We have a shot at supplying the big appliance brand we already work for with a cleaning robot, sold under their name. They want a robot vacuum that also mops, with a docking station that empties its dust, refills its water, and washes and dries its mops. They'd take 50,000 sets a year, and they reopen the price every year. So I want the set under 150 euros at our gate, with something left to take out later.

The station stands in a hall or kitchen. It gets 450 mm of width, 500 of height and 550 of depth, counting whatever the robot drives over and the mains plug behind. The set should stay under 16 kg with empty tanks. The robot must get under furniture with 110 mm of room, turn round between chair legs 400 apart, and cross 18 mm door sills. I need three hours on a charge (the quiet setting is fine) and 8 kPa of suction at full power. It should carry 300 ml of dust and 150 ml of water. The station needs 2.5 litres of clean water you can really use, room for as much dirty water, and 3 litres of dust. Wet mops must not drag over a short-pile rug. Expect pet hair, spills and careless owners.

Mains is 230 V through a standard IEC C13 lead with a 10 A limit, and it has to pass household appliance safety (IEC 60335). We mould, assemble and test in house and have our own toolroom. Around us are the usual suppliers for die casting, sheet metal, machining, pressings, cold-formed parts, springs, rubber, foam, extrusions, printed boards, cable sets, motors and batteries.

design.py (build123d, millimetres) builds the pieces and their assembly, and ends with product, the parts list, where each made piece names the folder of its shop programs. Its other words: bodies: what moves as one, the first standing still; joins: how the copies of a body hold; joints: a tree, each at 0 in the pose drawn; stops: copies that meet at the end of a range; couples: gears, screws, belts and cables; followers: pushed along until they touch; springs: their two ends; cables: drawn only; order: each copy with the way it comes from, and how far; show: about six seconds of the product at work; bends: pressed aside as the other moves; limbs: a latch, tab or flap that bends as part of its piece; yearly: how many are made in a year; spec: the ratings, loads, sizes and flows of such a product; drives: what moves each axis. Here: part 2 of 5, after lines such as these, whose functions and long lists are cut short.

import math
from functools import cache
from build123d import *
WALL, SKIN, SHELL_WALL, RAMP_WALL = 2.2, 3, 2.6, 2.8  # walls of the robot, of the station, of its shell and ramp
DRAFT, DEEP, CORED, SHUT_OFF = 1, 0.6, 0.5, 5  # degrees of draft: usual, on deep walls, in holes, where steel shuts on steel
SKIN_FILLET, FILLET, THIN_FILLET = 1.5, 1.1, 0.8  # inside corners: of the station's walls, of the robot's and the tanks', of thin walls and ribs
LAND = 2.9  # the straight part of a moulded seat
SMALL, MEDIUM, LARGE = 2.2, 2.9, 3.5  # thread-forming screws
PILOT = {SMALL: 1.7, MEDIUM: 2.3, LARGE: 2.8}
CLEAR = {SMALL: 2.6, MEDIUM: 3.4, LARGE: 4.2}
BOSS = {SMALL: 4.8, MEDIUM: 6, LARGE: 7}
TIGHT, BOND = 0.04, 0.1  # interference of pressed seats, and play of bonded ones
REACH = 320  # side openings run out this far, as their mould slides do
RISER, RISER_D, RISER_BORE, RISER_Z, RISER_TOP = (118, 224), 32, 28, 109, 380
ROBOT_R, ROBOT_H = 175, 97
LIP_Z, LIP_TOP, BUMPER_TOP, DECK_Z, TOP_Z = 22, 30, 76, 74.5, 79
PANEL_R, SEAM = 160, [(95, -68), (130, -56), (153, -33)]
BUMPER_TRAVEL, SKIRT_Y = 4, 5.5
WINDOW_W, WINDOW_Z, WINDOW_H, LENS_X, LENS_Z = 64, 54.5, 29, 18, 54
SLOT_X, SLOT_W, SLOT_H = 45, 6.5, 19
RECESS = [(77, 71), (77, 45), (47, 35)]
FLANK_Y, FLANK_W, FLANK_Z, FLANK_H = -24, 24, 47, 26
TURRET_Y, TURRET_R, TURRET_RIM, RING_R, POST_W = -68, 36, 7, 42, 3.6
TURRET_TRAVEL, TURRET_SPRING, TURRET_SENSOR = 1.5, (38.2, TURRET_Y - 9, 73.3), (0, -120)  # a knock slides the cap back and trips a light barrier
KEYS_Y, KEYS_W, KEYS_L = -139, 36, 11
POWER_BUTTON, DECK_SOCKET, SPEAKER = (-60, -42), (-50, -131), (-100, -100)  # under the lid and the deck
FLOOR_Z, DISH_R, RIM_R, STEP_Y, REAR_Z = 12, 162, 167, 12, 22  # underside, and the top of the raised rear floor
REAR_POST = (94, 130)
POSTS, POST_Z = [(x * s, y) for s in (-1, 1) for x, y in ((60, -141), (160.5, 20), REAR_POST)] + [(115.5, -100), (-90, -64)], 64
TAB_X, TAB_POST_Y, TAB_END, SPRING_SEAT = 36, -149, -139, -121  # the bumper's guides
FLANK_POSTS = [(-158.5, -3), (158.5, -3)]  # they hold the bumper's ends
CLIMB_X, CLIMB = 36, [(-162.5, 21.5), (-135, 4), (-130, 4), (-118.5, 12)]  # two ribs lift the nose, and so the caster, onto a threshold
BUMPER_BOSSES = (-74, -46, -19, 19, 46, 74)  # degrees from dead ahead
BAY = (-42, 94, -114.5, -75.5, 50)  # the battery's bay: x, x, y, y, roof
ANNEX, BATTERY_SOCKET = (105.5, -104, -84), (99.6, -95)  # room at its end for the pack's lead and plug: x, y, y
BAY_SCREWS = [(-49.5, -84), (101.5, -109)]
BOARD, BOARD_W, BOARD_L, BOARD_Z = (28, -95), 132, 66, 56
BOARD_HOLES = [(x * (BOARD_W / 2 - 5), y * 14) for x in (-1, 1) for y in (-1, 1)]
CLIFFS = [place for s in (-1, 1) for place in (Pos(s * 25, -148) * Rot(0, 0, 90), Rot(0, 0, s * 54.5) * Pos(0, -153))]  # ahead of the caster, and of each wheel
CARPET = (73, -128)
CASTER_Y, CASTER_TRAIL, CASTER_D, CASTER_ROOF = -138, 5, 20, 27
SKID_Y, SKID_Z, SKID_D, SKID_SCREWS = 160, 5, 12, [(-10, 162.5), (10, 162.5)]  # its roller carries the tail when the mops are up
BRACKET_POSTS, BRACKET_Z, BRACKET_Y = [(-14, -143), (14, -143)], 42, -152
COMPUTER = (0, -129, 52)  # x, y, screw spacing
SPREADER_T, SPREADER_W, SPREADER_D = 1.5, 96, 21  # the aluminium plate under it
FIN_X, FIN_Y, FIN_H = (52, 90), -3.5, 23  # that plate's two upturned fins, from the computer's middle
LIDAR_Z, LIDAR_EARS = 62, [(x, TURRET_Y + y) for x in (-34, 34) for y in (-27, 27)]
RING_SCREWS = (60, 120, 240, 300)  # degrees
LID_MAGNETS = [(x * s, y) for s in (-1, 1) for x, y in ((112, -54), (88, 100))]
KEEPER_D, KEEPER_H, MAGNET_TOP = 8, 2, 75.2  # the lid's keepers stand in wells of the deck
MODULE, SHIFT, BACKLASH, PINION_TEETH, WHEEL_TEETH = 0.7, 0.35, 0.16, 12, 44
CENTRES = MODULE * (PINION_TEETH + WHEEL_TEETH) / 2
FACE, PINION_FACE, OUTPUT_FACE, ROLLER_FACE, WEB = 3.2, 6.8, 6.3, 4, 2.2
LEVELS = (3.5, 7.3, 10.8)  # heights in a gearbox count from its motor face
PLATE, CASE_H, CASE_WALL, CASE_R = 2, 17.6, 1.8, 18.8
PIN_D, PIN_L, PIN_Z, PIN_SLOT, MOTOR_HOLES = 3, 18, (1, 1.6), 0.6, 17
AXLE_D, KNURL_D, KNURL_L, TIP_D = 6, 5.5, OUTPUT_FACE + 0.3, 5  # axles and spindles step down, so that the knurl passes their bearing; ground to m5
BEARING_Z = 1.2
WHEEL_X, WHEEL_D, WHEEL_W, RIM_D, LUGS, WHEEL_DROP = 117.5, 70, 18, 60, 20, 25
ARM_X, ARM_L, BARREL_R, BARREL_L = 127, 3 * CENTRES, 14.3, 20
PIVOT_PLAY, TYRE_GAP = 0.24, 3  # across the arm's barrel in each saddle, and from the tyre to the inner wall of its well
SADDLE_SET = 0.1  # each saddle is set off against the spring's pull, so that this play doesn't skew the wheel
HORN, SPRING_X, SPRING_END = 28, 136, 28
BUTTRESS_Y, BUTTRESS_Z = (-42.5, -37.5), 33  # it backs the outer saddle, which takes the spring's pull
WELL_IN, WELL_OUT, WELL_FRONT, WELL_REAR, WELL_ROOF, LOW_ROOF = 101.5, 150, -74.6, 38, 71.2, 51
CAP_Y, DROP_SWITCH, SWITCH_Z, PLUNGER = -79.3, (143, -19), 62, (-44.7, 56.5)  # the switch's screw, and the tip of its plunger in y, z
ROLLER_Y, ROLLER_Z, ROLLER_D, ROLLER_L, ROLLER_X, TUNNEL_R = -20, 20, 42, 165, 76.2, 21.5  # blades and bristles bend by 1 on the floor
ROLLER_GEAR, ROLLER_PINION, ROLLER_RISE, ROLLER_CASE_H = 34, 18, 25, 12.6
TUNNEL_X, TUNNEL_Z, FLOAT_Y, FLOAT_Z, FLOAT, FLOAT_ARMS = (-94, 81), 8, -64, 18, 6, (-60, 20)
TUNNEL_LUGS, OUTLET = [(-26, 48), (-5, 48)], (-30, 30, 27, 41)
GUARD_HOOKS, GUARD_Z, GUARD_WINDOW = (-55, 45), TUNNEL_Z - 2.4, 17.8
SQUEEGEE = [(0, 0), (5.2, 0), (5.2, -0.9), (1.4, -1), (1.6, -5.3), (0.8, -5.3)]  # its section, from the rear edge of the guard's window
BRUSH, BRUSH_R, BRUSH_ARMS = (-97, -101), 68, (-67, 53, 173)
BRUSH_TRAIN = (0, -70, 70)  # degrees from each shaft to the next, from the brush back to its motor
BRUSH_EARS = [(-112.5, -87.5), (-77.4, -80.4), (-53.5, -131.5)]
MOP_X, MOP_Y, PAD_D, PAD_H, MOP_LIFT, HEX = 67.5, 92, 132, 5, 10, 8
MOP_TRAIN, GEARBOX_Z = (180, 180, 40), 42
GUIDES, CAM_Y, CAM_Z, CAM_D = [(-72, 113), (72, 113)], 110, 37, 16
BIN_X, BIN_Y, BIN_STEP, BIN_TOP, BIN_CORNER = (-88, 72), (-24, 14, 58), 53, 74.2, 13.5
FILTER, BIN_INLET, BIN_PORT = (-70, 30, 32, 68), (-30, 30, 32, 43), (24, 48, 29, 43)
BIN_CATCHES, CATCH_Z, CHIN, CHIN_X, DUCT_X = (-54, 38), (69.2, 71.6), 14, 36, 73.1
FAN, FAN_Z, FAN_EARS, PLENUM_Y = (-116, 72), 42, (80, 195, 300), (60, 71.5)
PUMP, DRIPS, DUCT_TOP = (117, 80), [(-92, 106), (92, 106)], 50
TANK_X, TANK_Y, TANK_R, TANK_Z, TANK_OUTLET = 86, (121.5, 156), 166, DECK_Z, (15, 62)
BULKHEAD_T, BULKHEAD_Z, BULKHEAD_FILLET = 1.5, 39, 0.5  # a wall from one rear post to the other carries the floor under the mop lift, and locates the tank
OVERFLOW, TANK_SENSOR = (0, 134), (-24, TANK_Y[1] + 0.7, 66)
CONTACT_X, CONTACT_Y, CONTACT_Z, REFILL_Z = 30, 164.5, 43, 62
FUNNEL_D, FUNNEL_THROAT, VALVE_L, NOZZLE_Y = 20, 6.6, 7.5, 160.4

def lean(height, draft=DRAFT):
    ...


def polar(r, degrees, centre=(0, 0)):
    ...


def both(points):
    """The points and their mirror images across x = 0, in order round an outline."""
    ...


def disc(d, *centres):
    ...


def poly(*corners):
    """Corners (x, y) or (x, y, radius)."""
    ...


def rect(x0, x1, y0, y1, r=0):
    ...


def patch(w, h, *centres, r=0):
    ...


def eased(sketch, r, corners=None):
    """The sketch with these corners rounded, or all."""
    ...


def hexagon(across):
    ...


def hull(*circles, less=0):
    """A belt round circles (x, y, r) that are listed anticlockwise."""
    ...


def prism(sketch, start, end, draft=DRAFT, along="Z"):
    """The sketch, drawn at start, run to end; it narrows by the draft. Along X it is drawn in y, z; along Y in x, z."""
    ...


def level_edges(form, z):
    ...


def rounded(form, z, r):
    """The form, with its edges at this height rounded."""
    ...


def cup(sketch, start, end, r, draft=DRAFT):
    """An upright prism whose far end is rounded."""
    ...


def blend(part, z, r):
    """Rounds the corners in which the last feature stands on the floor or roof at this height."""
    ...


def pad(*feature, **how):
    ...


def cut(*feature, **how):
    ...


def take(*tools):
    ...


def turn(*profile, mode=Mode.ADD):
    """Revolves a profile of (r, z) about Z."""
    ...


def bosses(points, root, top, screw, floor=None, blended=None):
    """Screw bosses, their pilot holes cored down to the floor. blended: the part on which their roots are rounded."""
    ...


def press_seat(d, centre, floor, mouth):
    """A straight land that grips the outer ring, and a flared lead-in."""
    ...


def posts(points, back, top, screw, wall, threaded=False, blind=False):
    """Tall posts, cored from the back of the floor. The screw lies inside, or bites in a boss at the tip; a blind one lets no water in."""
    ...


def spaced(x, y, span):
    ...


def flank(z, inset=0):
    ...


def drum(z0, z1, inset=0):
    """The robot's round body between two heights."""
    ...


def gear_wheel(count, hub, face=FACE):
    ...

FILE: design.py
def make_roller_gear():
    with BuildPart() as part:
        gear_wheel(ROLLER_GEAR, 11, ROLLER_FACE)
        pad(disc(10 + TIGHT), 0, -7.2, 0)
        cut(hexagon(6.3), -7.2, ROLLER_FACE, DEEP)
    return part.part


def train(output, turns):
    """The shafts of a gearbox, from the output back to the motor."""
    shafts = [output]
    for degrees in turns:
        shafts.append(polar(CENTRES, degrees, shafts[-1]))
    return shafts


def heading(a, b):
    return math.degrees(math.atan2(b[1] - a[1], b[0] - a[0]))


def meshing(driver, driver_teeth, driver_turn, driven, driven_teeth):
    """How far a gear is turned, to take the driver's teeth in its gaps."""
    line = heading(driver, driven)
    return line + 180 - (180 - (line - driver_turn) * driver_teeth) / driven_teeth


def motor_screws(first, motor, span=MOTOR_HOLES):
    return [polar(span / 2, heading(first, motor) + a, motor) for a in (-90, 90)]


def flipped(points):
    return [(x, -y) for x, y in points]


ARM_TRAIN = train((0, 0), (0, 0, 0))
ARM_EARS = [(-CASE_R - 1.6, 0), (1.5 * CENTRES, CASE_R + 1.6), (1.5 * CENTRES, -CASE_R - 1.6)]
MOP_TRAINS = [[(s * x, y) for x, y in flipped(train((MOP_X, MOP_Y), MOP_TRAIN))] for s in (1, -1)]
MOP_EARS = both([(84, 80), (57, 117)])
BRUSH_SHAFTS = flipped(train(BRUSH, BRUSH_TRAIN))
BOX_H = CASE_H + PLATE


def arm_plan(less):
    out, _, first, motor = ARM_TRAIN
    return hull((*out, CASE_R), (*first, CASE_R), (*motor, BARREL_R + 0.3), (*first, CASE_R), less=less)


def mop_plan(less):
    left, right = MOP_TRAINS
    return hull((*left[0], CASE_R), (*right[0], CASE_R), (*right[3], 14), (*left[3], 14), less=less)


def brush_plan(less):
    out, second, first, motor = BRUSH_SHAFTS
    return hull((*out, CASE_R), (*second, CASE_R), (*motor, 14), (*first, CASE_R), less=less)


def gear_case(outline, trains, ears, ear_d, ear_hole, bearing=0):
    """bearing: the outer diameter of the output's ball bearing, if it has one."""
    pad(outline(0) + disc(ear_d, *ears), CASE_H, 0, DEEP)
    take(cup(outline(CASE_WALL), CASE_H, PLATE, THIN_FILLET, DEEP))
    cut(disc(ear_hole + 0.06, *ears), CASE_H, CASE_H - 7, CORED)
    cut(disc(ear_hole + 0.7, *ears), 0, CASE_H - 7, DEEP)
    for out, second, first, motor in trains:
        for shaft, level, seat in zip((first, second), LEVELS, PIN_Z):
            pad(disc(5.8, shaft), PLATE, level - 0.2)
            press_seat(PIN_D, shaft, seat, seat + LAND + 3)
        cut(disc(6.6, motor) + disc(2.8, *motor_screws(first, motor)), PLATE, 0, 0)
        pad(disc((bearing or TIP_D) + 4, out), PLATE, BEARING_Z + 5.3)
        if bearing:
            press_seat(bearing, out, BEARING_Z, LEVELS[1])
            cut(disc(bearing - 2.5, out), BEARING_Z, 0, 0)
        else:
            cut(disc(TIP_D + 0.22, out), LEVELS[1], BEARING_Z, CORED)


def gear_cover(outline, trains, ears, ear_d, ear_hole, shaft=0, slotted=()):
    """shaft: the diameter that runs in it; without one it holds a ball bearing. slotted: the pins that lie in slots along x."""
    pad(outline(0) + disc(ear_d, *ears), CASE_H, BOX_H)
    pad(outline(CASE_WALL + 0.1) - outline(CASE_WALL + 1), CASE_H, CASE_H - 0.8)  # spigot
    cut(disc(ear_hole, *ears), CASE_H, BOX_H, 0)
    for out, second, first, _ in trains:
        for pin, level in zip((first, second), LEVELS):
            top = level + FACE + PINION_FACE + 0.2
            pad(disc(5.8, pin), CASE_H, top)
            seat = hull(*[(*end, PIN_D / 2 + 0.07) for end in spaced(*pin, PIN_SLOT)]) if pin in slotted else disc(PIN_D + 0.14, pin)
            cut(seat, top, BOX_H, CORED)
        if not shaft:
            pad(disc(17, out), BOX_H, CASE_H + 6.2)
            press_seat(13, out, CASE_H + 5, CASE_H)
        cut(disc(shaft + 0.15 if shaft else 10.5, out), CASE_H, CASE_H + 7, 0)


def wheel_arm(side):
    motor = ARM_TRAIN[3]
    horn = (ARM_L, -side * HORN)
    with BuildPart() as part:
        gear_case(arm_plan, [ARM_TRAIN], ARM_EARS, 5.6, PILOT[SMALL], 13)
        pad(disc(2 * BARREL_R, motor), 0, -BARREL_L, DEEP)
        cut(disc(25.1, motor), -BARREL_L, 0, DEEP)
        pad(hull((*horn, 4.5), (ARM_L, -side * 12, 4.5)) - arm_plan(1), CASE_H, CASE_H - 3.4)
        pad(disc(4, horn), CASE_H - 3.4, SPRING_X - ARM_X - 4)
        pad(patch(4, 2, (ARM_L + 2.2, horn[1])), CASE_H - 3.4, SPRING_X - ARM_X + 1.2)  # backs the spring's peg
    return part.part


def make_left_arm():
    return wheel_arm(1)


def make_right_arm():
    return wheel_arm(-1)


def make_arm_cover():
    with BuildPart() as part:
        gear_cover(arm_plan, [ARM_TRAIN], ARM_EARS, 5.6, CLEAR[SMALL], TIP_D)
        pad(disc(3.2, ARM_TRAIN[3]), CASE_H, LEVELS[0] + FACE + 0.6)  # keeps the pinion on its shaft
    return part.part


def guide_seats(d, places):
    """A hole and a slot, so that the pitch of the guide pins is free."""
    return disc(d, places[0]) + patch(d + 1.2, d, places[1], r=d / 2 - 0.01)


def make_mop_case():
    with BuildPart() as part:
        gear_case(mop_plan, MOP_TRAINS, flipped(MOP_EARS), 5.6, PILOT[SMALL], 11)
        pad(guide_seats(8, flipped(GUIDES)) - mop_plan(1), CASE_H, 0, DEEP)
        for end in (0, CASE_H):
            cut(guide_seats(4.15, flipped(GUIDES)), CASE_H / 2, end, -CORED)
        cut(rect(-7.5, 7.5, -CAM_Y + 2.5, -CAM_Y + 29, 1), PLATE, 0)  # the lift motor stands through the roof
        pad(patch(1.4, 5, (0, 11 - LIFT_SENSOR[1])), 0, -7)  # flag for the lift's light barrier
    return part.part


def make_mop_cover():
    """One gear pin lies in a hole and three in slots along their row, so that their pitch is free; the teeth push across the row."""
    pins = [pin for shafts in MOP_TRAINS for pin in shafts[1:3]]
    with BuildPart() as part:
        gear_cover(mop_plan, MOP_TRAINS, flipped(MOP_EARS), 5.6, CLEAR[SMALL], slotted=pins[:-1])
        cut(rect(-14.5, 14.5, -CAM_Y - 3.5, -CAM_Y + 29, 2), BOX_H, CASE_H)
        cut(guide_seats(8.4, flipped(GUIDES)), CASE_H - 1, BOX_H, -DRAFT)
    return part.part


def make_brush_case():
    with BuildPart() as part:
        gear_case(brush_plan, [BRUSH_SHAFTS], flipped(BRUSH_EARS), 6.6, CLEAR[MEDIUM])
        cut(disc(7, *flipped(BRUSH_EARS)), 0, 1)
    return part.part


def make_brush_cover():
    with BuildPart() as part:
        gear_cover(brush_plan, [BRUSH_SHAFTS], flipped(BRUSH_EARS), 6.6, CLEAR[MEDIUM], AXLE_D)
    return part.part


AXLE_L, SPINDLE_L, HEX_H, AXLE_SEAT = 28, 23.5, 5.5, -8.6
AXLE_STEP, SPINDLE_STEP = LEVELS[2] - AXLE_SEAT, BEARING_Z + SPINDLE_L - LEVELS[2] - KNURL_L  # from the head to the gear's shoulder


def hex_pin(length, step):
    tip = step + KNURL_L
    with BuildPart() as part:
        pad(hexagon(HEX), 0, HEX_H, 0)
        turn((0, 0), (AXLE_D / 2, 0), (AXLE_D / 2, -step), (KNURL_D / 2, -step), (KNURL_D / 2, -tip), (TIP_D / 2, -tip), (TIP_D / 2, 0.4 - length), (TIP_D / 2 - 0.4, -length), (0, -length))
    return part.part


def make_axle():
    return hex_pin(AXLE_L, AXLE_STEP)


def make_spindle():
    return hex_pin(SPINDLE_L, SPINDLE_STEP)


# ---------------------------------------------------------------- wheels and caster
WHEEL_MID = WHEEL_X - ARM_X  # in the arm's frame
SADDLES = (ARM_X - BARREL_L + 1.6, ARM_X - 1.4)


def make_wheel_hub():
    seat = AXLE_SEAT - WHEEL_MID
    with BuildPart() as part:
        for way in (-1, 1):
            pad(disc(RIM_D), 0, way * WHEEL_W / 2)
        spokes = Sketch() + [Rot(0, 0, 60 * k + 30) * rect(5, RIM_D / 2, -0.8, 0.8) for k in range(6)] + disc(13.5)
        take(cup(disc(RIM_D - 4), WHEEL_W / 2, 1.1, FILLET))
        take(rounded(prism(disc(RIM_D - 4), -WHEEL_W / 2, -1.1) - prism(spokes, -1.1, -6.5), -1.1, THIN_FILLET))
        pad(disc(12), 1.1, 4)
        blend(part, 1.1, FILLET)
        pad(disc(8.4), 4, BEARING_Z - WHEEL_MID)
        cut(hexagon(HEX + 0.1), -6.5, seat, 0.5)
        cut(disc(AXLE_D + 0.05), seat, WHEEL_W, -CORED)
    return part.part


def make_tyre():
    with BuildPart() as part:
        for way in (-1, 1):
            lugs = [Rot(0, 0, 360 / LUGS * (k + way / 4)) * rect(RIM_D / 2, WHEEL_D / 2 - 0.2, -3, 3) for k in range(LUGS)]
            pad(disc(WHEEL_D), 0, way * 1.5)
            pad(disc(WHEEL_D - 3.6) + lugs, way * 1.5, way * WHEEL_W / 2)
            cut(disc(RIM_D), 0, way * WHEEL_W / 2)
    return part.part


def saddle_r(x):
    """Each saddle follows the barrel's draft, so that the spring can skew the wheel only a little."""
    return BARREL_R - lean(ARM_X - x, DEEP) + PIVOT_PLAY / 2


def saddle(x):
    """The room for an arm's barrel, this far from the robot's middle."""
    return disc(2 * saddle_r(x), (-ARM_L, WHEEL_D / 2))


def make_pivot_cap():
    half = (SADDLES[1] - SADDLES[0]) / 2
    with BuildPart() as part:
        pad(poly(*both([(4, CAP_Y - 4), (half + 1.1, CAP_Y + 3), (half + 1.1, -45)])), FLOOR_Z, FLOOR_Z - 2)
        pad(patch(2.2, 18, *spaced(0, -ARM_L, 2 * half - 0.2)), FLOOR_Z, 26)
        cut(saddle(SADDLES[1]), -20, 20, 0, "X")
        cut(disc(CLEAR[MEDIUM], (0, CAP_Y)), FLOOR_Z, FLOOR_Z - 2, 0)
    return part.part


def caster_bores():
    return [prism(disc(PIN_D - TIGHT, (CASTER_TRAIL, CASTER_D / 2)), s * 5, s * REACH, 0, "X") for s in (-1, 1)]


def make_caster_fork():
    top = CASTER_D + 2
    cheek = poly((-11, top), (CASTER_TRAIL - 3, 6, 3), (CASTER_TRAIL + 4, 6, 3), (12, top))
    with BuildPart() as part:
        pad(disc(32), top, top + WALL)
        pad(disc(8), top + WALL, CASTER_ROOF)
        for x in (-7.8, 7.8):
            add(prism(cheek, x - 2, x + 2, 0, "X") & prism(patch(2.8, 40, (x, 0)), top, 0))
        cut(disc(4 - TIGHT), CASTER_ROOF, top, 0)
        take(*caster_bores())
    return part.part


def make_caster_wheel():
    r = CASTER_D / 2
    half = [(r, 0), (r - 0.2, 3), (r - 1.6, 6), (r - 3, 6), (r - 3.2, 1.1), (3.5, 1.1), (3.3, 6.1), (PIN_D / 2 + 0.08, 6.1)]
    with BuildPart() as part:
        turn(*half, *[(x, -z) for x, z in half[:0:-1]])
    return part.part


SKID_AXLE = (SKID_Y, SKID_Z + SKID_D / 2)


def skid_bores():
    return [prism(disc(PIN_D - TIGHT, SKID_AXLE), s * 3, s * REACH, 0, "X") for s in (-1, 1)]


def make_skid():
    """Its sloping cheeks lead the roller over any edge."""
    top = REAR_Z - 4
    cheek = poly((SKID_Y - 13, top), (SKID_Y - 3.4, SKID_Z + 2, 2), (SKID_Y + 3.4, SKID_Z + 2, 2), (SKID_Y + 7.5, top))
    with BuildPart() as part:
        pad(rect(-14, 14, SKID_Y - 13.5, SKID_Y + 8, 2), top, top + 2)
        for x in (-5.7, 5.7):
            add(prism(cheek, x - 2, x + 2, 0, "X") & prism(patch(2.8, 40, (x, SKID_Y)), top, 0))
        cut(disc(CLEAR[MEDIUM], *SKID_SCREWS), top, top + 2, 0)
        take(*skid_bores())
    return part.part


def make_skid_roller():
    r = SKID_D / 2
    half = [(r, 0), (r - 0.1, 2.8), (r - 0.8, 3.8), (2.8, 3.8), (2.7, 4.1), (PIN_D / 2 + 0.08, 4.1)]
    with BuildPart() as part:
        turn(*half, *[(x, -z) for x, z in half[:0:-1]])
    return part.part


STEM_D, STEM_L, STEM_HEAD, STEM_GROOVE, CLIP_D = 4, 16.5, (6.6, 1.3), 14.2, 3.2


def make_caster_stem():
    r, (across, high) = STEM_D / 2, STEM_HEAD
    with BuildPart() as part:
        turn((0, -high), (across / 2, -high), (across / 2, 0), (r, 0), (r, STEM_L - 0.3), (r - 0.3, STEM_L), (0, STEM_L))
        cut(disc(STEM_D + 1) - disc(CLIP_D), STEM_GROOVE, STEM_GROOVE + 0.65, 0)
    return part.part


# ---------------------------------------------------------------- roller
ROLLER = (ROLLER_Y, ROLLER_Z)
ROLLER_SHAFTS = [ROLLER]
for count in (ROLLER_GEAR + PINION_TEETH, WHEEL_TEETH + ROLLER_PINION):
    ROLLER_SHAFTS.append(polar(MODULE * count / 2, 180 - ROLLER_RISE, ROLLER_SHAFTS[-1]))
ROLLER_EAR = polar(CASE_R + 1.6, 238, ROLLER_SHAFTS[1])


def roller_plan(less):
    out, cluster, motor = ROLLER_SHAFTS
    return hull((*out, 14.7), (*cluster, CASE_R), (*motor, 14), (*cluster, CASE_R), less=less)


def roller_ears():
    return disc(5.6, ROLLER_EAR) + poly((TUNNEL_LUGS[0][0] - 9, 40), (-14, 30), (TUNNEL_LUGS[1][0] + 6.5, 51.4, 3), (TUNNEL_LUGS[0][0] - 4, 51.4, 3))


def make_roller_case():
    out, cluster, motor = ROLLER_SHAFTS
    with BuildPart() as part:
        pad(roller_plan(0) + roller_ears(), ROLLER_CASE_H, 0, DEEP)
        take(cup(roller_plan(CASE_WALL), ROLLER_CASE_H, PLATE, THIN_FILLET, DEEP))
        cut(poly((-22.5, 49.6), (-21, 42.5), (-12.5, 36.5), (-8.2, 45), (-8.8, 49.6)), ROLLER_CASE_H, PLATE, DEEP)
        pad(disc(22.6, out), 0, -4.2, DEEP)
        pad(disc(6, cluster), PLATE, PLATE + 0.2)
        press_seat(19, out, -3, 2.4)
        cut(disc(16, out) + disc(PIN_D - TIGHT, cluster) + disc(10.2, motor) + disc(2.8, *motor_screws(cluster, motor)), 3, -5, 0)
        cut(disc(CLEAR[MEDIUM] + 0.1, *TUNNEL_LUGS) + disc(PILOT[SMALL] + 0.06, ROLLER_EAR), ROLLER_CASE_H, 0, CORED)
    return part.part


def make_roller_cover():
    cluster, top = ROLLER_SHAFTS[1], ROLLER_CASE_H
    with BuildPart() as part:
        pad(roller_plan(0) + roller_ears(), top, top + PLATE)
        pad(roller_plan(CASE_WALL + 0.1) - roller_plan(CASE_WALL + 1), top, top - 0.7)
        pad(disc(6, cluster), top, top - 0.1)
        pad(disc(6, cluster), top + PLATE, top + PLATE + 1.2)
        cut(disc(CLEAR[MEDIUM], *TUNNEL_LUGS) + disc(CLEAR[SMALL], ROLLER_EAR) + disc(PIN_D + 0.14, cluster), top + PLATE, top - 1, 0)
    return part.part


def tunnel(r, corner):
    top = ROLLER_Z + r
    return poly((ROLLER_Y - r - 0.5, TUNNEL_Z), (ROLLER_Y - r + 0.1, top, r - 0.4), (ROLLER_Y + r - 0.1, top, corner), (ROLLER_Y + r + 0.5, TUNNEL_Z))


def keyhole(d, width, flare=0.3):
    return disc(d, ROLLER) + poly((ROLLER_Y - width / 2 - flare, 0), (ROLLER_Y + width / 2 + flare, 0), (ROLLER_Y + width / 2, ROLLER[1]), (ROLLER_Y - width / 2, ROLLER[1]))


def cap_seat():
    """The roller's end cap drops into it between flared sides."""
    return prism(keyhole(12.3, 12.3, lean(ROLLER_Z, SHUT_OFF)), TUNNEL_X[0] - 3, TUNNEL_X[0] + 3, 0, "X")


def tunnel_openings():
    """The drive end with its pilot and screw holes, and the outlet."""
    end = TUNNEL_X[1]
    drive = prism(rect(-60, 20, 0, 60), end, REACH, 0, "X") + prism(keyhole(22.8, 13), end - 3.5, end, 0, "X") + prism(disc(PILOT[MEDIUM], *TUNNEL_LUGS), end - 9, end, 0, "X")
    return drive, prism(rect(*OUTLET, 2), ROLLER_Y + TUNNEL_R - 2, REACH, 0, "Y")


GUARD_R = TUNNEL_R + 5  # half the width of the housing's flange


def make_roller_housing():
    x0, x1 = TUNNEL_X
    tail = FLOAT_Y - 7.5
    arm = poly((-42, TUNNEL_Z), (-49, TUNNEL_Z), (-49.2, FLOOR_Z + WALL), (-56, FLOOR_Z + WALL), (-56.2, FLOOR_Z + WALL + lean(7.5, FLOAT)), (tail, FLOOR_Z + WALL + lean(7.5, FLOAT)), (tail + 0.3, 21), (-41, 26))
    with BuildPart() as part:
        add(prism(tunnel(TUNNEL_R + 2, 3), x0 - 1, x1, 0, "X") & prism(rect(x0, x1 + 5, -60, 20), TUNNEL_Z, 60))
        pad(rect(x0, x1 + 1, ROLLER_Y - GUARD_R, ROLLER_Y + GUARD_R), TUNNEL_Z, TUNNEL_Z + 2)
        for x, way in zip(FLOAT_ARMS, (-1, 1)):
            add(prism(arm, x - 2, x + 2, 0, "X") & prism(patch(3.4, 80, (x, -50)), TUNNEL_Z, 30))
            pad(disc(4.4, (FLOAT_Y, FLOAT_Z)), x, x + way * 6.5, 0, "X")
        for y, z in TUNNEL_LUGS:
            pad(rect(x1 - 7, x1 + 1, y - 2.9, y + 2.9), 41.8, z + 3)
        way = (prism(tunnel(TUNNEL_R, 1), x0, x1, 0, "X") & prism(rect(x0 + 2, x1 - 2, -60, 20), TUNNEL_Z, 60)).solid()
        take(way.fillet(THIN_FILLET, way.edges().filter_by(Axis.X, reverse=True) - level_edges(way, TUNNEL_Z)))
        take(cap_seat(), *tunnel_openings())
    return part.part


def make_roller_guard():
    """It hangs in stiff hooks at the front; two tabs pull the sprung hooks at the rear off."""
    x0, x1 = TUNNEL_X
    edge, catch, nose = GUARD_R + 0.1, TUNNEL_Z + 2, ROLLER_Y - GUARD_R - 5
    with BuildPart() as part:
        pad(rect(x0, x1 - 0.5, nose, ROLLER_Y + edge + 1.6, 2), TUNNEL_Z, GUARD_Z)
        cut(poly((nose - 1, GUARD_Z + 2.2), (nose - 1, GUARD_Z), (nose + 3.2, GUARD_Z)), x0 - 1, x1, 0, "X")  # rides up on a threshold
        cut(rect(x0 + 4.5, ROLLER_X + 1, ROLLER_Y - GUARD_WINDOW, ROLLER_Y + GUARD_WINDOW, 1.5), TUNNEL_Z, GUARD_Z)
        pad(rect(x0, x0 + 2, ROLLER_Y - 5.5, ROLLER_Y + 5.5), TUNNEL_Z, ROLLER_Z - 6.1)  # holds the roller's end cap up
        pad(patch(12, 2.8, *[(x, ROLLER_Y + edge + 2.6) for x in GUARD_HOOKS]), TUNNEL_Z, GUARD_Z - 2)
        for s, slot in ((-1, 10), (1, 40)):
            cut(patch(slot, 1.8, *[(x, ROLLER_Y + s * (edge - 0.9)) for x in GUARD_HOOKS]), TUNNEL_Z, GUARD_Z, -3)  # the rail outside the long slot is the hook's spring
            hook = [(edge, TUNNEL_Z), (edge + 1.3, TUNNEL_Z), (edge + 1.2, catch + 3), (edge + 0.2, catch + 3), (edge - 0.85, catch + 0.5), (edge - 0.85, catch), (edge, catch)]
            for x in GUARD_HOOKS:
                add(prism(poly(*[(ROLLER_Y + s * y, z) for y, z in hook]), x - 5, x + 5, 0, "X") & prism(patch(8, 70, (x, ROLLER_Y)), TUNNEL_Z, catch + 4))
    return part.part


def make_squeegee():
    """It shuts the suction mouth at the rear, and keeps back what the roller throws."""
    with BuildPart() as part:
        pad(poly(*SQUEEGEE), TUNNEL_X[0] + 1, TUNNEL_X[1] - 2, 0, "X")
    return part.part


CORE_D, SLEEVE_D, BLADE_TWIST = 20, 23, 50


def make_roller_core():
    with BuildPart() as part:
        pad(disc(CORE_D), 0, ROLLER_L, DEEP)
        pad(hexagon(6.15), ROLLER_L, ROLLER_L + 6.5, 4)  # tapered, so that the roller swings into its drive
        cut(disc(15.6), 0, ROLLER_L - 2.2, DEEP)
        press_seat(16, (0, 0), 5, 0)
        cut(disc(2.2), ROLLER_L + 6.5, ROLLER_L - 3, DEEP)
    return part.part


def chevron(inner, thick):
    """A blade that runs from both ends of the roller to its middle."""
    blade = Pos(0, 0, ROLLER_L / 2) * rect(inner, ROLLER_D / 2, -thick / 2, thick / 2).face()
    half = Solid.extrude_linear_with_rotation(blade, (0, 0, ROLLER_L / 2), (0, 0, ROLLER_L / 2 - 3), BLADE_TWIST)
    return half.fuse(half.mirror(Plane.XY.offset(ROLLER_L / 2)))


def make_roller_sleeve():
    with BuildPart() as part:
        pad(disc(SLEEVE_D), 2, ROLLER_L - 2, 0)
        add([Rot(0, 0, 120 * k + 20) * chevron(SLEEVE_D / 2 - 0.6, 1.6) for k in range(3)])
        cut(disc(CORE_D), 0, ROLLER_L, DEEP)
    return part.part


def make_roller_cap():
    with BuildPart() as part:
        turn((0, -5.4), (2.2, -5.4), (2.52, -5), (2.52, -0.4), (3.5, -0.4), (3.5, 0), (9.5, 0), (9.4, 2.2), (6, 2.2), (5.95, 7), (3.9, 7), (3.7, 2.2), (0.9, 2.2), (0.8, -3.5), (0, -3.5))
    return part.part


BOOT_Y, BOOT_MOUTH = ROLLER_Y + TUNNEL_R + 2.2, (-33, 33, 23.6, 43.5)


def chin(z, inset=0):
    """The bin's slanted face about its inlet."""
    return BIN_Y[1] + inset - lean(z - REAR_Z, CHIN)


BOOT_MIDDLE = sum(BOOT_MOUTH[2:]) / 2
BOOT_TILT = Pos(0, chin(BOOT_MIDDLE, 0.5), BOOT_MIDDLE) * Rot(CHIN, 0, 0)

def make_bellows():
    """A flared boot that presses on the bin, and covers the inlet however high the roller floats."""
    def section(y, x0, x1, z0, z1, more):
        return Plane.XZ.offset(-y) * rect(x0 - more, x1 + more, z0 - more, z1 + more, 2 + more).face()

    def mouth(more):
        x0, x1, z0, z1 = BOOT_MOUTH
        return BOOT_TILT * section(0, x0, x1, z0 - BOOT_MIDDLE - 0.3, z1 - BOOT_MIDDLE + 0.3, more)

    with BuildPart() as part:
        for root, lip, mode in ((2.2, 1, Mode.ADD), (0, 0, Mode.SUBTRACT)):
            loft([section(BOOT_Y, *OUTLET, root), mouth(lip)], mode=mode)
    return part.part


# ---------------------------------------------------------------- side brush and mops
SPINDLE_Z = GEARBOX_Z - BEARING_Z - SPINDLE_L  # the top of the hexagon heads


def hex_socket(floor, back):
    """The hexagon drives, and the magnet under it holds on to the spindle."""
    pad(disc(13.5), floor, SPINDLE_Z)
    cut(hexagon(HEX + 0.2), SPINDLE_Z, SPINDLE_Z - HEX_H, 0.5)
    cut(disc(6.05), SPINDLE_Z - HEX_H, SPINDLE_Z - HEX_H - 3, 0)
    cut(disc(7), back, SPINDLE_Z - HEX_H - 4.5)


def make_brush_hub():
    with BuildPart() as part:
        pad(disc(22) + [Rot(0, 0, a) * rect(0, 17, -3, 3) for a in BRUSH_ARMS], 6, 9)
        hex_socket(9, 6)
        cut(Sketch() + [Rot(0, 0, a) * rect(8, 22, -1.55, 1.55) for a in BRUSH_ARMS], 9, 6, 0)
    return part.part


def make_mop_disc():
    r = PAD_D / 2 - 3
    with BuildPart() as part:
        pad(disc(2 * r), PAD_H, PAD_H + 1.8)
        pad(disc(2 * r - 0.4) - disc(2 * r - 4) + [Rot(0, 0, 45 * k) * rect(6, r - 1, -0.7, 0.7) for k in range(8)], PAD_H + 1.8, PAD_H + 3.6)
        hex_socket(PAD_H + 1.8, PAD_H)
        cut(Sketch() + [Rot(0, 0, 45 * k + 22.5) * rect(23, 34, -6, 6, 2) for k in range(8)], PAD_H + 1.8, PAD_H)  # the water drips through
    return part.part


def make_lift_cam():
    centre = (0, -MOP_LIFT / 2)
    with BuildPart() as part:
        pad(disc(CAM_D, centre), 0, 3.8, DEEP)
        cut(disc(3 - TIGHT) & rect(-2, 2, -1, 2), 0, 3.8, 0)
        cut(disc(7, (0, -MOP_LIFT / 2 - 2)), 3.8, 0)
    return part.part


# ---------------------------------------------------------------- robot: chassis
FLOOR = FLOOR_Z + WALL
FAN_SCREWS = [polar(33, a, FAN) for a in FAN_EARS]
PLENUM_SCREW, DUCT_SCREWS = (40, 66), [(96.2, 77), (140.2, 72)]
LIFT_SCREWS, LIFT_SENSOR, LIFT_SENSOR_Z = spaced(0, CAM_Y - 10, 18.4), (0, 89), 60
BUMPER_POSTS, BUMPER_SENSORS, FLAG_X = spaced(0, TAB_POST_Y, 2 * TAB_X) + FLANK_POSTS, spaced(0, -124, 52), 26
CONTACT_SCREWS, CONTACT_FOOT = spaced(0, CONTACT_Y - 4.4, 2 * CONTACT_X), 32
FLOAT_SCREWS = [(x + way * 10.2, FLOAT_Y) for x, way in zip(FLOAT_ARMS, (-1, 1))]
BOARD_SCREWS = [(BOARD[0] + x, BOARD[1] + y) for x, y in BOARD_HOLES]
CAP_X_MID, GUIDE_Z = sum(SADDLES) / 2, GEARBOX_Z - CASE_H - 0.2 - LAND
HORN_STOP = -ARM_L + HORN * math.sin(math.radians(WHEEL_DROP)) + 4.5


def wheel_well(s, more):
    """The hood over wheel and gear case, and the lower one over the motor."""
    r, front, rear, out = FILLET + 1 + more, WELL_FRONT - more, WELL_REAR + more, WELL_OUT + more
    side, neck, step = WHEEL_X - WHEEL_W / 2 - TYRE_GAP - more, ARM_X - 0.7 - more, -41.5 - more
    high = [(side, rear, r), (out, rear, r), (out, -50, r), (out - 2.2, front, r), (neck, front, r), (neck, step, more), (side, step, r)]
    low = [(WELL_IN - more, front, r), (ARM_X + 3 + more, front), (ARM_X + 3 + more, -40 + more), (WELL_IN - more, -40 + more, FILLET + 1)]
    high, low = [poly(*[(s * x, *rest) for x, *rest in corners]) for corners in (high, low)]
    roof = WELL_ROOF + more
    brow = poly((front - 1, 0), (60, 0), (60, roof), (front - 1 + lean(roof - 43, 20), roof, r), (front - 1, 43))  # clear of the bumper
    with BuildPart() as part:
        pad(high, FLOOR_Z, roof + 5, DEEP)
        add(prism(brow, -200, 200, 0, "X"), mode=Mode.INTERSECT)
        fillet(part.edges(Select.NEW), FILLET + more)
        if more:  # the fillet in which it rises from the lower one
            rising = standing(prism(high, FLOOR_Z, roof, DEEP), LOW_ROOF + more)
            add(rising & prism(rect(s * (side + 3), s * ARM_X, front + 9, step + 1), LOW_ROOF, LOW_ROOF + more + 2))
        add(cup(low, FLOOR_Z, LOW_ROOF + more, FILLET + more, DEEP))
    return part.part


def hood_windows():
    """Ways for the leads of the drop switches and wall sensors. Their edges lean, as the mould's halves shut on each other there."""
    windows = patch(7, 11.5, *spaced(0, -28, 2 * WELL_OUT + 1)) + patch(11, 8, *spaced(0, -42, 2 * WHEEL_X))
    return prism(windows, WELL_ROOF + WALL, 64, SHUT_OFF)


def bay_outline(more, r):
    (x0, x1, y0, y1, _), (end, front, rear) = BAY, ANNEX
    outline = rect(x0 - more, x1 + more, y0 - more, y1 + more, r) + rect(x1 - 5, end + more, front - more, rear + more, r)
    return eased(outline, 2, [(x1 + more, front - more, 0), (x1 + more, rear + more, 0)])


def standing(forms, z):
    """The forms, with the fillets in which they rise from a floor at this height."""
    with BuildPart() as part:
        pad(patch(2 * REACH, 2 * REACH), z, z - 1, 0)
        add(forms)
        blend(part, z, FILLET)
    return part.part


def bulkhead_plan():
    """It runs along the tank's front, and turns back into the rear posts."""
    (x, y), face, t = REAR_POST, TANK_Y[0] + 0.4, BULKHEAD_T
    return poly(*both([(x + t / 2, face - t, 3 + t), (x + t / 2, y), (x - t / 2, y), (x - t / 2, face, 3)]))


def make_chassis():
    y0, roof = BAY[2], BAY[4]
    front = lambda y: prism(rect(-200, 200, -200, y), REAR_Z, FLOOR_Z - 1)
    dish = Solid.make_cone(DISH_R, RIM_R, REAR_Z - FLOOR_Z, Plane.XY.offset(FLOOR_Z)) & front(STEP_Y + WALL)
    rear = disc(2 * flank(REAR_Z, WALL + 0.4)) & rect(-200, 200, STEP_Y + 0.5, 200)
    hoods = [wheel_well(s, WALL) for s in (-1, 1)]
    bay = cup(bay_outline(WALL, 4), FLOOR_Z, roof + WALL, FILLET + WALL, DEEP)
    dome = cup(disc(39.4, (0, CASTER_Y)), FLOOR_Z, CASTER_ROOF + WALL, FILLET)
    with BuildPart() as part:
        add(dish)
        add(prism(poly(*CLIMB, (CLIMB[-1][0], CLIMB[0][1])), -50, 50, 0, "X") & prism(patch(4, 60, *spaced(0, -140, 2 * CLIMB_X)), REAR_Z, 0))
        take(rounded(Solid.make_cone(DISH_R - 1.4, RIM_R - 2.5, REAR_Z - FLOOR, Plane.XY.offset(FLOOR)), FLOOR, FILLET) & front(STEP_Y))
        pad(rear, REAR_Z, REAR_Z - 2)
        fillet(ShapeList(level_edges(part.part, REAR_Z - 2)).filter_by(Axis.X).sort_by(SortBy.LENGTH)[-1], FILLET)  # under the step
        pad((disc(2 * flank(REAR_Z, WALL + 0.4)) - disc(2 * flank(REAR_Z, WALL + 2.2))) & rect(-200, 200, STEP_Y + 0.5, 200) - rect(99.9, 136.5, 80, 200), REAR_Z, REAR_Z + 3, 4)
        for forms in ([*hoods, bay], dome):
            add(standing(forms, FLOOR) & (dish + prism(rect(-200, 200, -200, 200), REAR_Z, 80, 0)))
        add(standing(hoods, REAR_Z) & prism(rect(-WELL_OUT - 5, WELL_OUT + 5, STEP_Y + 0.5, WELL_REAR + 5), REAR_Z - 1, REAR_Z + 2, 0))
        cut(poly(*both([(97.9, -51), (97.9, -36.4), (100.4, -36.4), (100.4, STEP_Y - 0.3)])), FLOOR_Z, FLOOR)  # the roller's opening
        for s in (-1, 1):
            take(wheel_well(s, 0))
            for x, way in zip(SADDLES, (1, -1)):
                rib = prism(patch(2.4, 34, (s * x, -58.2)), LOW_ROOF + 1, 27, DEEP)
                notch = Pos(-ARM_L, 0) * poly(*both([(BARREL_R + 0.5, 26), (saddle_r(x), WHEEL_D / 2)]))
                add(rib - prism(Pos(way * SADDLE_SET, 0) * (saddle(x) + notch), 0, s * WELL_OUT, 0, "X"))
            half = 1.2 + lean(WELL_ROOF - LOW_ROOF - 1, DEEP)
            pad(rect(s * SADDLES[1] - half, s * SADDLES[1] + half, *BUTTRESS_Y), WELL_ROOF, BUTTRESS_Z, DEEP)
            for near, far, tip in ((-1.2, 1.2, WHEEL_D / 2 + CASE_R), (HORN_STOP - 0.1, HORN_STOP + 2.2, 59)):  # the arm's stops
                pad(rect(s * 141, s * (WELL_OUT + 0.5), near, far), WELL_ROOF, tip, DEEP)
                fillet([edge for edge in part.edges(Select.NEW) if abs((edge % 0.5).Y) < 0.5], THIN_FILLET)
            pad(disc(4.3, (s * SPRING_X, SPRING_END)), WELL_ROOF, WHEEL_D / 2 + HORN - 4)
            pad(rect(s * (SPRING_X - 1), s * (SPRING_X + 1), SPRING_END, WELL_REAR), WELL_ROOF, WHEEL_D / 2 + HORN + 1.5)
            bosses([(s * DROP_SWITCH[0], DROP_SWITCH[1])], WELL_ROOF, SWITCH_Z, SMALL)
            cut(patch(5.6, 15, (s * (WELL_IN + 3), -ARM_L + 2), r=1), LOW_ROOF + WALL, LOW_ROOF, 0)  # a way for the motor's plug
            pad(rect(s * (TAB_X - 4.7), s * (TAB_X + 4.7), SPRING_SEAT - 5, y0 - 1), FLOOR, 26.5)  # the bumper spring's pocket
            cut(rect(s * (TAB_X - 3.1), s * (TAB_X + 3.1), SPRING_SEAT - 6, SPRING_SEAT), 27, FLOOR)
            cut(rect(s * (TAB_X - 3.1), s * (TAB_X + 3.1), SPRING_SEAT + 1.6, y0 - 2), 27, FLOOR)
        take(hood_windows(), cup(bay_outline(0.2, 1.8), FLOOR_Z, roof, FILLET, DEEP))
        pad(disc(19.6, CARPET) + [place * patch(17.6, 10.6, r=1) for place in CLIFFS] + patch(44, 9, (0, CASTER_Y - 5.7)), FLOOR, FLOOR + 3)
        take(cup(disc(35.2, (0, CASTER_Y)), FLOOR_Z, CASTER_ROOF, FILLET))
        pad(disc(8.4, (0, CASTER_Y)), CASTER_ROOF + WALL, CASTER_D + 2 + STEM_GROOVE - 0.2)
        pad(bulkhead_plan(), REAR_Z, BULKHEAD_Z, CORED)
        blend(part, REAR_Z, BULKHEAD_FILLET)
        posts([p for p in POSTS if p[1] < STEP_Y], FLOOR_Z, POST_Z, MEDIUM, WALL)
        posts([p for p in POSTS if p[1] > STEP_Y], REAR_Z - 2, POST_Z, MEDIUM, WALL)
        pad(disc(8, *BUMPER_POSTS), FLOOR, LIP_Z - 0.1)
        bosses(BUMPER_POSTS, LIP_Z - 0.1, LIP_Z + 2.3, MEDIUM, FLOOR)
        bosses([*BAY_SCREWS, *spaced(0, CAP_Y, 2 * CAP_X_MID)], FLOOR, 21, MEDIUM, FLOOR_Z)
        bosses(SKID_SCREWS, REAR_Z, REAR_Z + 6, MEDIUM, REAR_Z - 2, blended=part)
        bosses(BRUSH_EARS, FLOOR, GEARBOX_Z - BOX_H, MEDIUM, blended=part)
        bosses(FLOAT_SCREWS, FLOOR, FLOAT_Z + 2.4, MEDIUM, FLOOR_Z)
        for x, way in zip(FLOAT_ARMS, (-1, 1)):  # forks for the roller housing's pivots
            fork = prism(patch(2.6, 9.4, (x + way * 3.4, FLOAT_Y)), FLOOR, FLOAT_Z + 2.3)
            add(fork - prism(disc(4.6, (FLOAT_Y, FLOAT_Z)) + patch(4.6, 6, (FLOAT_Y, FLOAT_Z + 3)), -100, 100, 0, "X"))
        bosses(BUMPER_SENSORS, FLOOR, 26, SMALL)
        bosses(BRACKET_POSTS, CASTER_ROOF + WALL, BRACKET_Z, SMALL)
        bosses(BOARD_SCREWS, roof + WALL, BOARD_Z, SMALL, roof)
        bosses(FAN_SCREWS, REAR_Z, FAN_Z, MEDIUM, blended=part)
        bosses([PLENUM_SCREW, *DUCT_SCREWS], REAR_Z, REAR_Z + 9, MEDIUM, blended=part)
        bosses(LIFT_SCREWS, REAR_Z, CAM_Z - 6, SMALL)
        bosses(CONTACT_SCREWS, REAR_Z, CONTACT_FOOT, SMALL)
        pad(disc(7.4, *GUIDES), REAR_Z, GEARBOX_Z - CASE_H - 0.2)
        pad(patch(9, 1.6, (0, CAM_Y - 22)), REAR_Z, CAM_Z - 6)
        pad(patch(1.6, 12, *spaced(0, 134, 2 * TANK_X + 1.2)) + patch(24, 1.6, (0, TANK_Y[1] + 0.2)), REAR_Z, REAR_Z + 2.4)
        pad(eased(plenum_plan(1.8), DUCT_CORNER) - plenum_plan(3) + (duct_plan(2) & disc(2 * 168.2)) - (duct_plan(3.2) & disc(2 * 167)), REAR_Z, REAR_Z + 1.5, 4)  # tongues inside the ducts
        stop = prism(poly((STEP_Y + 0.1, REAR_Z), (BIN_Y[1], REAR_Z), (BIN_Y[1] - 0.1, REAR_Z + 2), (STEP_Y + 0.9, REAR_Z + 5), (STEP_Y + 0.2, REAR_Z + 5)), *BIN_X, 0, "X")
        add(stop & prism(patch(2, 6, *[(x, STEP_Y) for x in BIN_CATCHES]), REAR_Z, REAR_Z + 5))  # these lead the bin against its gaskets
        pad(patch(1.6, 20, (BIN_X[0] - 0.4, 30)), REAR_Z, REAR_Z + 2.4, 10)
        cut(disc(16 + BOND, CARPET) + [place * patch(14 + BOND, 7 + BOND) for place in CLIFFS], FLOOR_Z, FLOOR + 3, 0)
        cut(disc(4.15, (0, CASTER_Y)), CASTER_ROOF, 40, 0)
        cut(disc(17, BRUSH), FLOOR_Z, FLOOR, 0)
        cut(disc(8, (sum(BIN_X) / 2, sum(BIN_Y[1:]) / 2)), REAR_Z, REAR_Z - 2, 0)  # drain under the bin
        cut(disc(19, *spaced(0, MOP_Y, 2 * MOP_X)) + disc(5.6, *MOP_EARS) + disc(4.2, *DRIPS) + disc(9.4, OVERFLOW), REAR_Z - 2, REAR_Z + 2.5, 0)
        cut(disc(4 - TIGHT, *GUIDES), GUIDE_Z, GUIDE_Z + 4, 0)
        cut(patch(6 + BOND, 14 + BOND, BATTERY_SOCKET), roof + WALL, roof, 0)
    return part.part


def make_battery_cover():
    x0, x1, y0, y1, _ = BAY
    with BuildPart() as part:
        pad(bay_outline(2.6, 3) + [patch(15, 9, p, r=4) for p in BAY_SCREWS], FLOOR_Z, FLOOR_Z - 2)
        pad(patch(x1 - x0 - 1, 1.6, *[((x0 + x1) / 2, y) for y in (y0 + 1, y1 - 1)]), FLOOR_Z, FLOOR_Z + 0.8)
        cut(disc(CLEAR[MEDIUM], *BAY_SCREWS), FLOOR_Z, FLOOR_Z - 2, 0)
    return part.part


# ---------------------------------------------------------------- robot: bumper and its windows
BUMPER_WALL, RECESS_DEPTH, BUMPER_Z, GLUE = 2.4, 1, LIP_Z + 4.2, 0.08
BUMPER_SCREWS = [polar(168, a - 90) for a in BUMPER_BOSSES]
SLOT_TURN = math.degrees(math.asin(SLOT_X / flank(WINDOW_Z)))
FLANK_TURN = math.degrees(math.acos(-FLANK_Y / flank(FLANK_Z)))


def window_outline(more=0):
    return patch(WINDOW_W + 2 * more, WINDOW_H + 2 * more, (0, WINDOW_Z), r=4.5 + more)


def slot_outline(more=0):
    return patch(SLOT_W + 2 * more, SLOT_H + 2 * more, (0, WINDOW_Z + 0.5), r=SLOT_W / 2 - 0.1 + more)


def flank_outline(more=0):
    return patch(FLANK_W + 2 * more, FLANK_H + 2 * more, (0, FLANK_Z), r=9 + more)


def bumper_openings():
    """The recess with the window and the slots in it, and the two flank windows."""
    ahead = lambda outline, start: prism(outline, start, -REACH, 0, "Y")
    recess = ahead(poly(*both([(x, z, 3) for x, z in RECESS])), -140) - drum(0, 100, RECESS_DEPTH)
    slots = [(Rot(0, 0, s * SLOT_TURN) * prism(slot_outline(1), -171.7, -167, SLOT_TURN + 1, "Y")).solid() for s in (-1, 1)]
    flared = prism(flank_outline(lean(31.5, 91 - FLANK_TURN)), -200, -166, 91 - FLANK_TURN, "Y")
    return recess + ahead(window_outline(), -160) + slots, *[Rot(0, 0, s * FLANK_TURN) * flared for s in (-1, 1)]


def behind_bumper(z0, z1):
    return prism(rect(-200, 200, 0, 200), z1, z0, DEEP)


def make_bumper():
    top, lip = BUMPER_TOP, PANEL_R + 1.5
    with BuildPart() as part:
        turn((flank(BUMPER_Z), BUMPER_Z), (flank(top), top, 2), (lip + 0.3, top), (lip, top - 1.7), (flank(top - 2.4, BUMPER_WALL), top - 2.4, 1), (flank(BUMPER_Z, BUMPER_WALL), BUMPER_Z))
        take(behind_bumper(0, top + 1))
        pad(Sketch() + [Rot(0, 0, a) * rect(-2.5, 2.5, -171, -165.5) for a in BUMPER_BOSSES], BUMPER_Z, BUMPER_Z + 6.5)
        cut(disc(PILOT[SMALL], *BUMPER_SCREWS), BUMPER_Z, BUMPER_Z + 5.5, 0)
        take(*bumper_openings())
    return part.part


def make_bumper_strip():
    top, seat = LIP_Z + 2, flank(BUMPER_Z) + 0.1
    with BuildPart() as part:
        turn((ROBOT_R, LIP_Z), (ROBOT_R - 0.2, LIP_TOP, 1.2), (seat + 0.1, LIP_TOP), (seat, top, THIN_FILLET), (169.8, top), (169.7, LIP_Z))
        take(behind_bumper(0, LIP_TOP + 1))
        pad((disc(341) - disc(329)) & poly((0, 0), polar(300, -140), polar(300, -40)), LIP_Z, top)
        for s in (-1, 1):
            tab = rect(s * (FLAG_X - 2), s * (TAB_X + 8), -165, TAB_END) & disc(336)
            pad(tab + rect(s * (TAB_X - 1.9), s * (TAB_X + 1.9), TAB_END, TAB_END + 4), LIP_Z, top)
            pad(rect(s * (FLAG_X - 0.7), s * (FLAG_X + 0.7), TAB_END - 5, TAB_END - 0.1), top, top + 7)
            cut(hull((s * TAB_X, TAB_POST_Y, 3.15), (s * TAB_X, TAB_POST_Y - BUMPER_TRAVEL, 3.15)), LIP_Z, top, 0)
        for x, y in FLANK_POSTS:  # these slots leave the bumper room to skew
            s = math.copysign(1, x)
            pad(rect(x - s * 5.4, x + s * 20, y - BUMPER_TRAVEL - 6.6, y + 6.6, 2) & disc(2 * 170), LIP_Z, top)
            cut(patch(7.2, 7.6 + BUMPER_TRAVEL, (x, y - BUMPER_TRAVEL / 2), r=3.5), LIP_Z, top, 0)
        pad(disc(7.4, *BUMPER_SCREWS), LIP_Z, BUMPER_Z)
        cut(disc(4.7, *BUMPER_SCREWS), LIP_Z, BUMPER_Z - 2)
        cut(disc(CLEAR[SMALL], *BUMPER_SCREWS), BUMPER_Z, LIP_Z, 0)
    return part.part


def pane(outline, outer, play=0.1):
    """A curved pane dead ahead, with a flange that is bonded behind the bumper's wall."""
    layer = lambda more, a, b: prism(outline(more), -150, -180, 0, "Y") & (drum(0, 100, a) - drum(0, 100, b))
    add(layer(-play, outer, BUMPER_WALL + GLUE))
    add(layer(1.5, BUMPER_WALL + GLUE, BUMPER_WALL + 1.2))


def make_front_window():
    with BuildPart() as part:
        pane(window_outline, RECESS_DEPTH - 0.4)
        cut(disc(14, *spaced(0, LENS_Z, 2 * LENS_X)), -150, -180, 0, "Y")
    return part.part


def make_slot_cover():
    with BuildPart() as part:
        pane(slot_outline, RECESS_DEPTH - 0.1)
    return part.part


def make_flank_window():
    with BuildPart() as part:
        pane(flank_outline, 0)
    return part.part


def bracket_bores():
    return prism(disc(12.05, *spaced(0, LENS_Z, 2 * LENS_X)) + disc(6.05, *spaced(0, LENS_Z, 2 * SLOT_X)), BRACKET_Y + 4, -REACH, 0, "Y")


def make_sensor_bracket():
    with BuildPart() as part:
        pad(rect(-SLOT_X - 5.5, SLOT_X + 5.5, BRACKET_Y, BRACKET_Y + 3.4), BRACKET_Z, LENS_Z + 9)
        pad(rect(-30, 30, BRACKET_Y, COMPUTER[1] + 9), BRACKET_Z, BRACKET_Z + 2)
        pad(disc(BOSS[SMALL] + 0.1, *spaced(*COMPUTER)), BRACKET_Z, BRACKET_Z - 3, DEEP)
        cut(disc(PILOT[SMALL] + 0.06, *spaced(*COMPUTER)), BRACKET_Z + 2, BRACKET_Z - 3, CORED)
        cut(disc(CLEAR[SMALL], *BRACKET_POSTS), BRACKET_Z, BRACKET_Z + 2, 0)
        take(bracket_bores())
    return part.part


FIN_ROOT = FIN_Y + 2 * SPREADER_T  # where the fins' bend begins


def spreader_outline(tip):
    """Half of its flat, from the front round to the rear; the fin ends at this y."""
    (near, far), r = FIN_X, SPREADER_T
    x, y, slot = SPREADER_W / 2, SPREADER_D / 2, FIN_ROOT + r + 0.5
    return [(x, -y, r), (x, slot, r), (near, slot, r), (near, tip, r), (far, tip, r), (far, y, r)]


def make_heat_spreader():
    """It takes the computer's heat out to both sides, away from the cameras and the battery."""
    t = SPREADER_T
    bent = poly((FIN_ROOT + 1, 0), (FIN_Y, 0, 2 * t), (FIN_Y, FIN_H), (FIN_Y + t, FIN_H), (FIN_Y + t, t, t), (FIN_ROOT + 1, t))
    with BuildPart() as part:
        pad(poly(*both(spreader_outline(-FIN_H))), 0, t, 0)
        for s in (-1, 1):
            near, far = (s * x for x in FIN_X)
            cut(rect(near - s, far + s, -2 * FIN_H, FIN_ROOT), 0, t, 0)
            add(prism(bent, near, far, 0, "X") & prism(rect(near, far, -FIN_H, FIN_H, t), FIN_Y, FIN_ROOT, 0, "Y"))
        cut(disc(CLEAR[SMALL], *spaced(0, 0, COMPUTER[2])), 0, t, 0)
    return part.part


# ---------------------------------------------------------------- robot: deck, lid and turret
DECK_TOP = DECK_Z + WALL
RING_POINTS, RING_Z = [polar((TURRET_R + RING_R) / 2 + 0.2, a, (0, TURRET_Y)) for a in RING_SCREWS], 71
SPRING_TOP, DECK_GATE, TURRET_SENSOR_Z, TURRET_FLAG = 64, (0, 72), 72, -40.6


def rear_ports():
    """Charging contacts, docking receiver, refill port, emptying port and exhaust grille."""
    holes = patch(12, 12, *spaced(0, CONTACT_Z, 2 * CONTACT_X), r=2) + patch(20, 10, (0, CONTACT_Z), r=2) + disc(FUNNEL_D + BOND, (0, REFILL_Z)) + patch(22, 20, (RISER[0], 37), r=7)
    holes += patch(40, 2.6, *[(-127, 37 + 4.6 * k) for k in range(6)], r=1)
    return prism(holes, 60, REACH, 0, "Y") - drum(0, 100, WALL + 0.3)


def deck_hollow():
    return rounded(drum(REAR_Z - 2, DECK_Z, WALL), DECK_Z, THIN_FILLET)


def make_deck():
    slots = lambda w, l: patch(w, l + TURRET_TRAVEL, *[(x, y + TURRET_TRAVEL / 2) for x, y in RING_POINTS], r=l / 2 - 0.01)
    pocket = lambda more: rect(TURRET_SPRING[0] - 2.9 - more, TURRET_SPRING[0] + 2.9 + more, TURRET_SPRING[1] - 4 - more, TURRET_SPRING[1] + SPRING_SEAT - TAB_END + more)
    with BuildPart() as part:
        add(drum(REAR_Z - 2, DECK_TOP) & prism(rect(-200, 200, SKIRT_Y - 0.3, 200), REAR_Z - 2, DECK_TOP, DEEP))
        take(deck_hollow())
        pad(disc(2 * (PANEL_R - 3)), DECK_Z, DECK_TOP)
        bosses(POSTS, DECK_Z, POST_Z, MEDIUM)
        bosses(LIDAR_EARS, DECK_Z, LIDAR_Z + 4, SMALL)
        bosses([LIFT_SENSOR], DECK_Z, LIFT_SENSOR_Z, SMALL)
        bosses([TURRET_SENSOR], DECK_Z, TURRET_SENSOR_Z, SMALL, DECK_TOP)
        pad(guide_seats(8.4, GUIDES), DECK_Z, SPRING_TOP)
        cut(guide_seats(4.3, GUIDES), SPRING_TOP, DECK_Z, CORED)
        cut(guide_seats(5.4, GUIDES), SPRING_TOP, SPRING_TOP + 0.7, 40)  # lead-ins
        pad(disc(11.4, *LID_MAGNETS), DECK_Z, RING_Z - 1.8)
        pad(slots(8.8, 8.6), DECK_Z, RING_Z)
        pad(pocket(1.7), DECK_Z, TURRET_SPRING[2] - 4.6)
        pad(patch(20, 1.8, (TANK_SENSOR[0], TANK_SENSOR[1] + 3.85)), DECK_Z, TANK_SENSOR[2] - 6, DEEP)
        pad(patch(80, 1.8, (sum(FILTER[:2]) / 2, PLENUM_Y[1] + 0.5)), DECK_Z, FILTER[3] + 1, 3)  # backs the fan duct against its gasket
        cut(slots(5.3, 5.05), DECK_TOP, RING_Z)
        cut(pocket(0), DECK_TOP, TURRET_SPRING[2] - 2.9, CORED)
        cut(patch(3, 4 + TURRET_TRAVEL, (0, TURRET_Y + TURRET_FLAG + TURRET_TRAVEL / 2)) + disc(7 + BOND, POWER_BUTTON), DECK_TOP, DECK_Z, 0)
        cut(disc(KEEPER_D + 0.4, *LID_MAGNETS), DECK_TOP, MAGNET_TOP)
        cut(disc(6.05, *LID_MAGNETS), MAGNET_TOP, MAGNET_TOP - 3, 0)
        cut(disc(7.6, *LID_MAGNETS), RING_Z - 1.8, MAGNET_TOP - 4.6)
        hatch = rect(-TANK_X - 0.6, TANK_X + 0.6, TANK_Y[0] - 0.25, TANK_Y[1] + 0.6) & disc(2 * TANK_R + 1.2)  # its front edge takes the nozzle's push
        hatch += patch(44, 30, (0, TANK_Y[0] - 2), r=4) + patch(12.4, 20, (0, TANK_Y[1] + 1.4), r=2)  # the tank lifts out with its valves
        cut(bin_plan(-0.6, BIN_Y[0] + 0.3) + disc(63.4, (0, TURRET_Y)), DECK_TOP, DECK_Z)
        cut(hatch, DECK_TOP, DECK_Z - THIN_FILLET)
        cut(patch(24, 14, (0, flank(DECK_TOP)), r=3), DECK_TOP, DECK_TOP - 0.6)  # a nail lifts the lid here
        take(rear_ports())
    return part.part


def ahead_of_seam(gap):
    (x0, y0), middle, (x1, y1) = SEAM
    with BuildSketch() as sketch:
        with BuildLine():
            ThreePointArc((x0, y0), middle, (x1, y1))
            Polyline((x1, y1), (200, y1), (200, -200), (0, -200), (0, y0), (x0, y0))
        make_face()
        mirror(about=Plane.YZ)
    return Pos(0, gap) * sketch.sketch


def make_front_panel():
    with BuildPart() as part:
        pad((disc(2 * PANEL_R) & ahead_of_seam(-0.2)) - disc(2 * RING_R + 0.5, (0, TURRET_Y)), DECK_TOP, TOP_Z, 12)
        cut(patch(KEYS_W, KEYS_L, (0, KEYS_Y), r=KEYS_L / 2 - 0.1) - patch(1, 2 * KEYS_L, (0, KEYS_Y)), TOP_Z, TOP_Z - 0.3, 30)
    return part.part


def make_robot_lid():
    outline = disc(2 * PANEL_R) + (disc(2 * flank(DECK_TOP)) & rect(-200, 200, SKIRT_Y + 0.3, 200))
    with BuildPart() as part:
        pad(outline - ahead_of_seam(0.2) - disc(2 * RING_R + 0.5, (0, TURRET_Y + TURRET_TRAVEL)), DECK_TOP, TOP_Z, 12)
        cut(disc(KEEPER_D + BOND, *LID_MAGNETS, DECK_GATE), DECK_TOP, DECK_TOP + 0.5, 0)  # for the keepers, and over the deck's gate mark
    return part.part
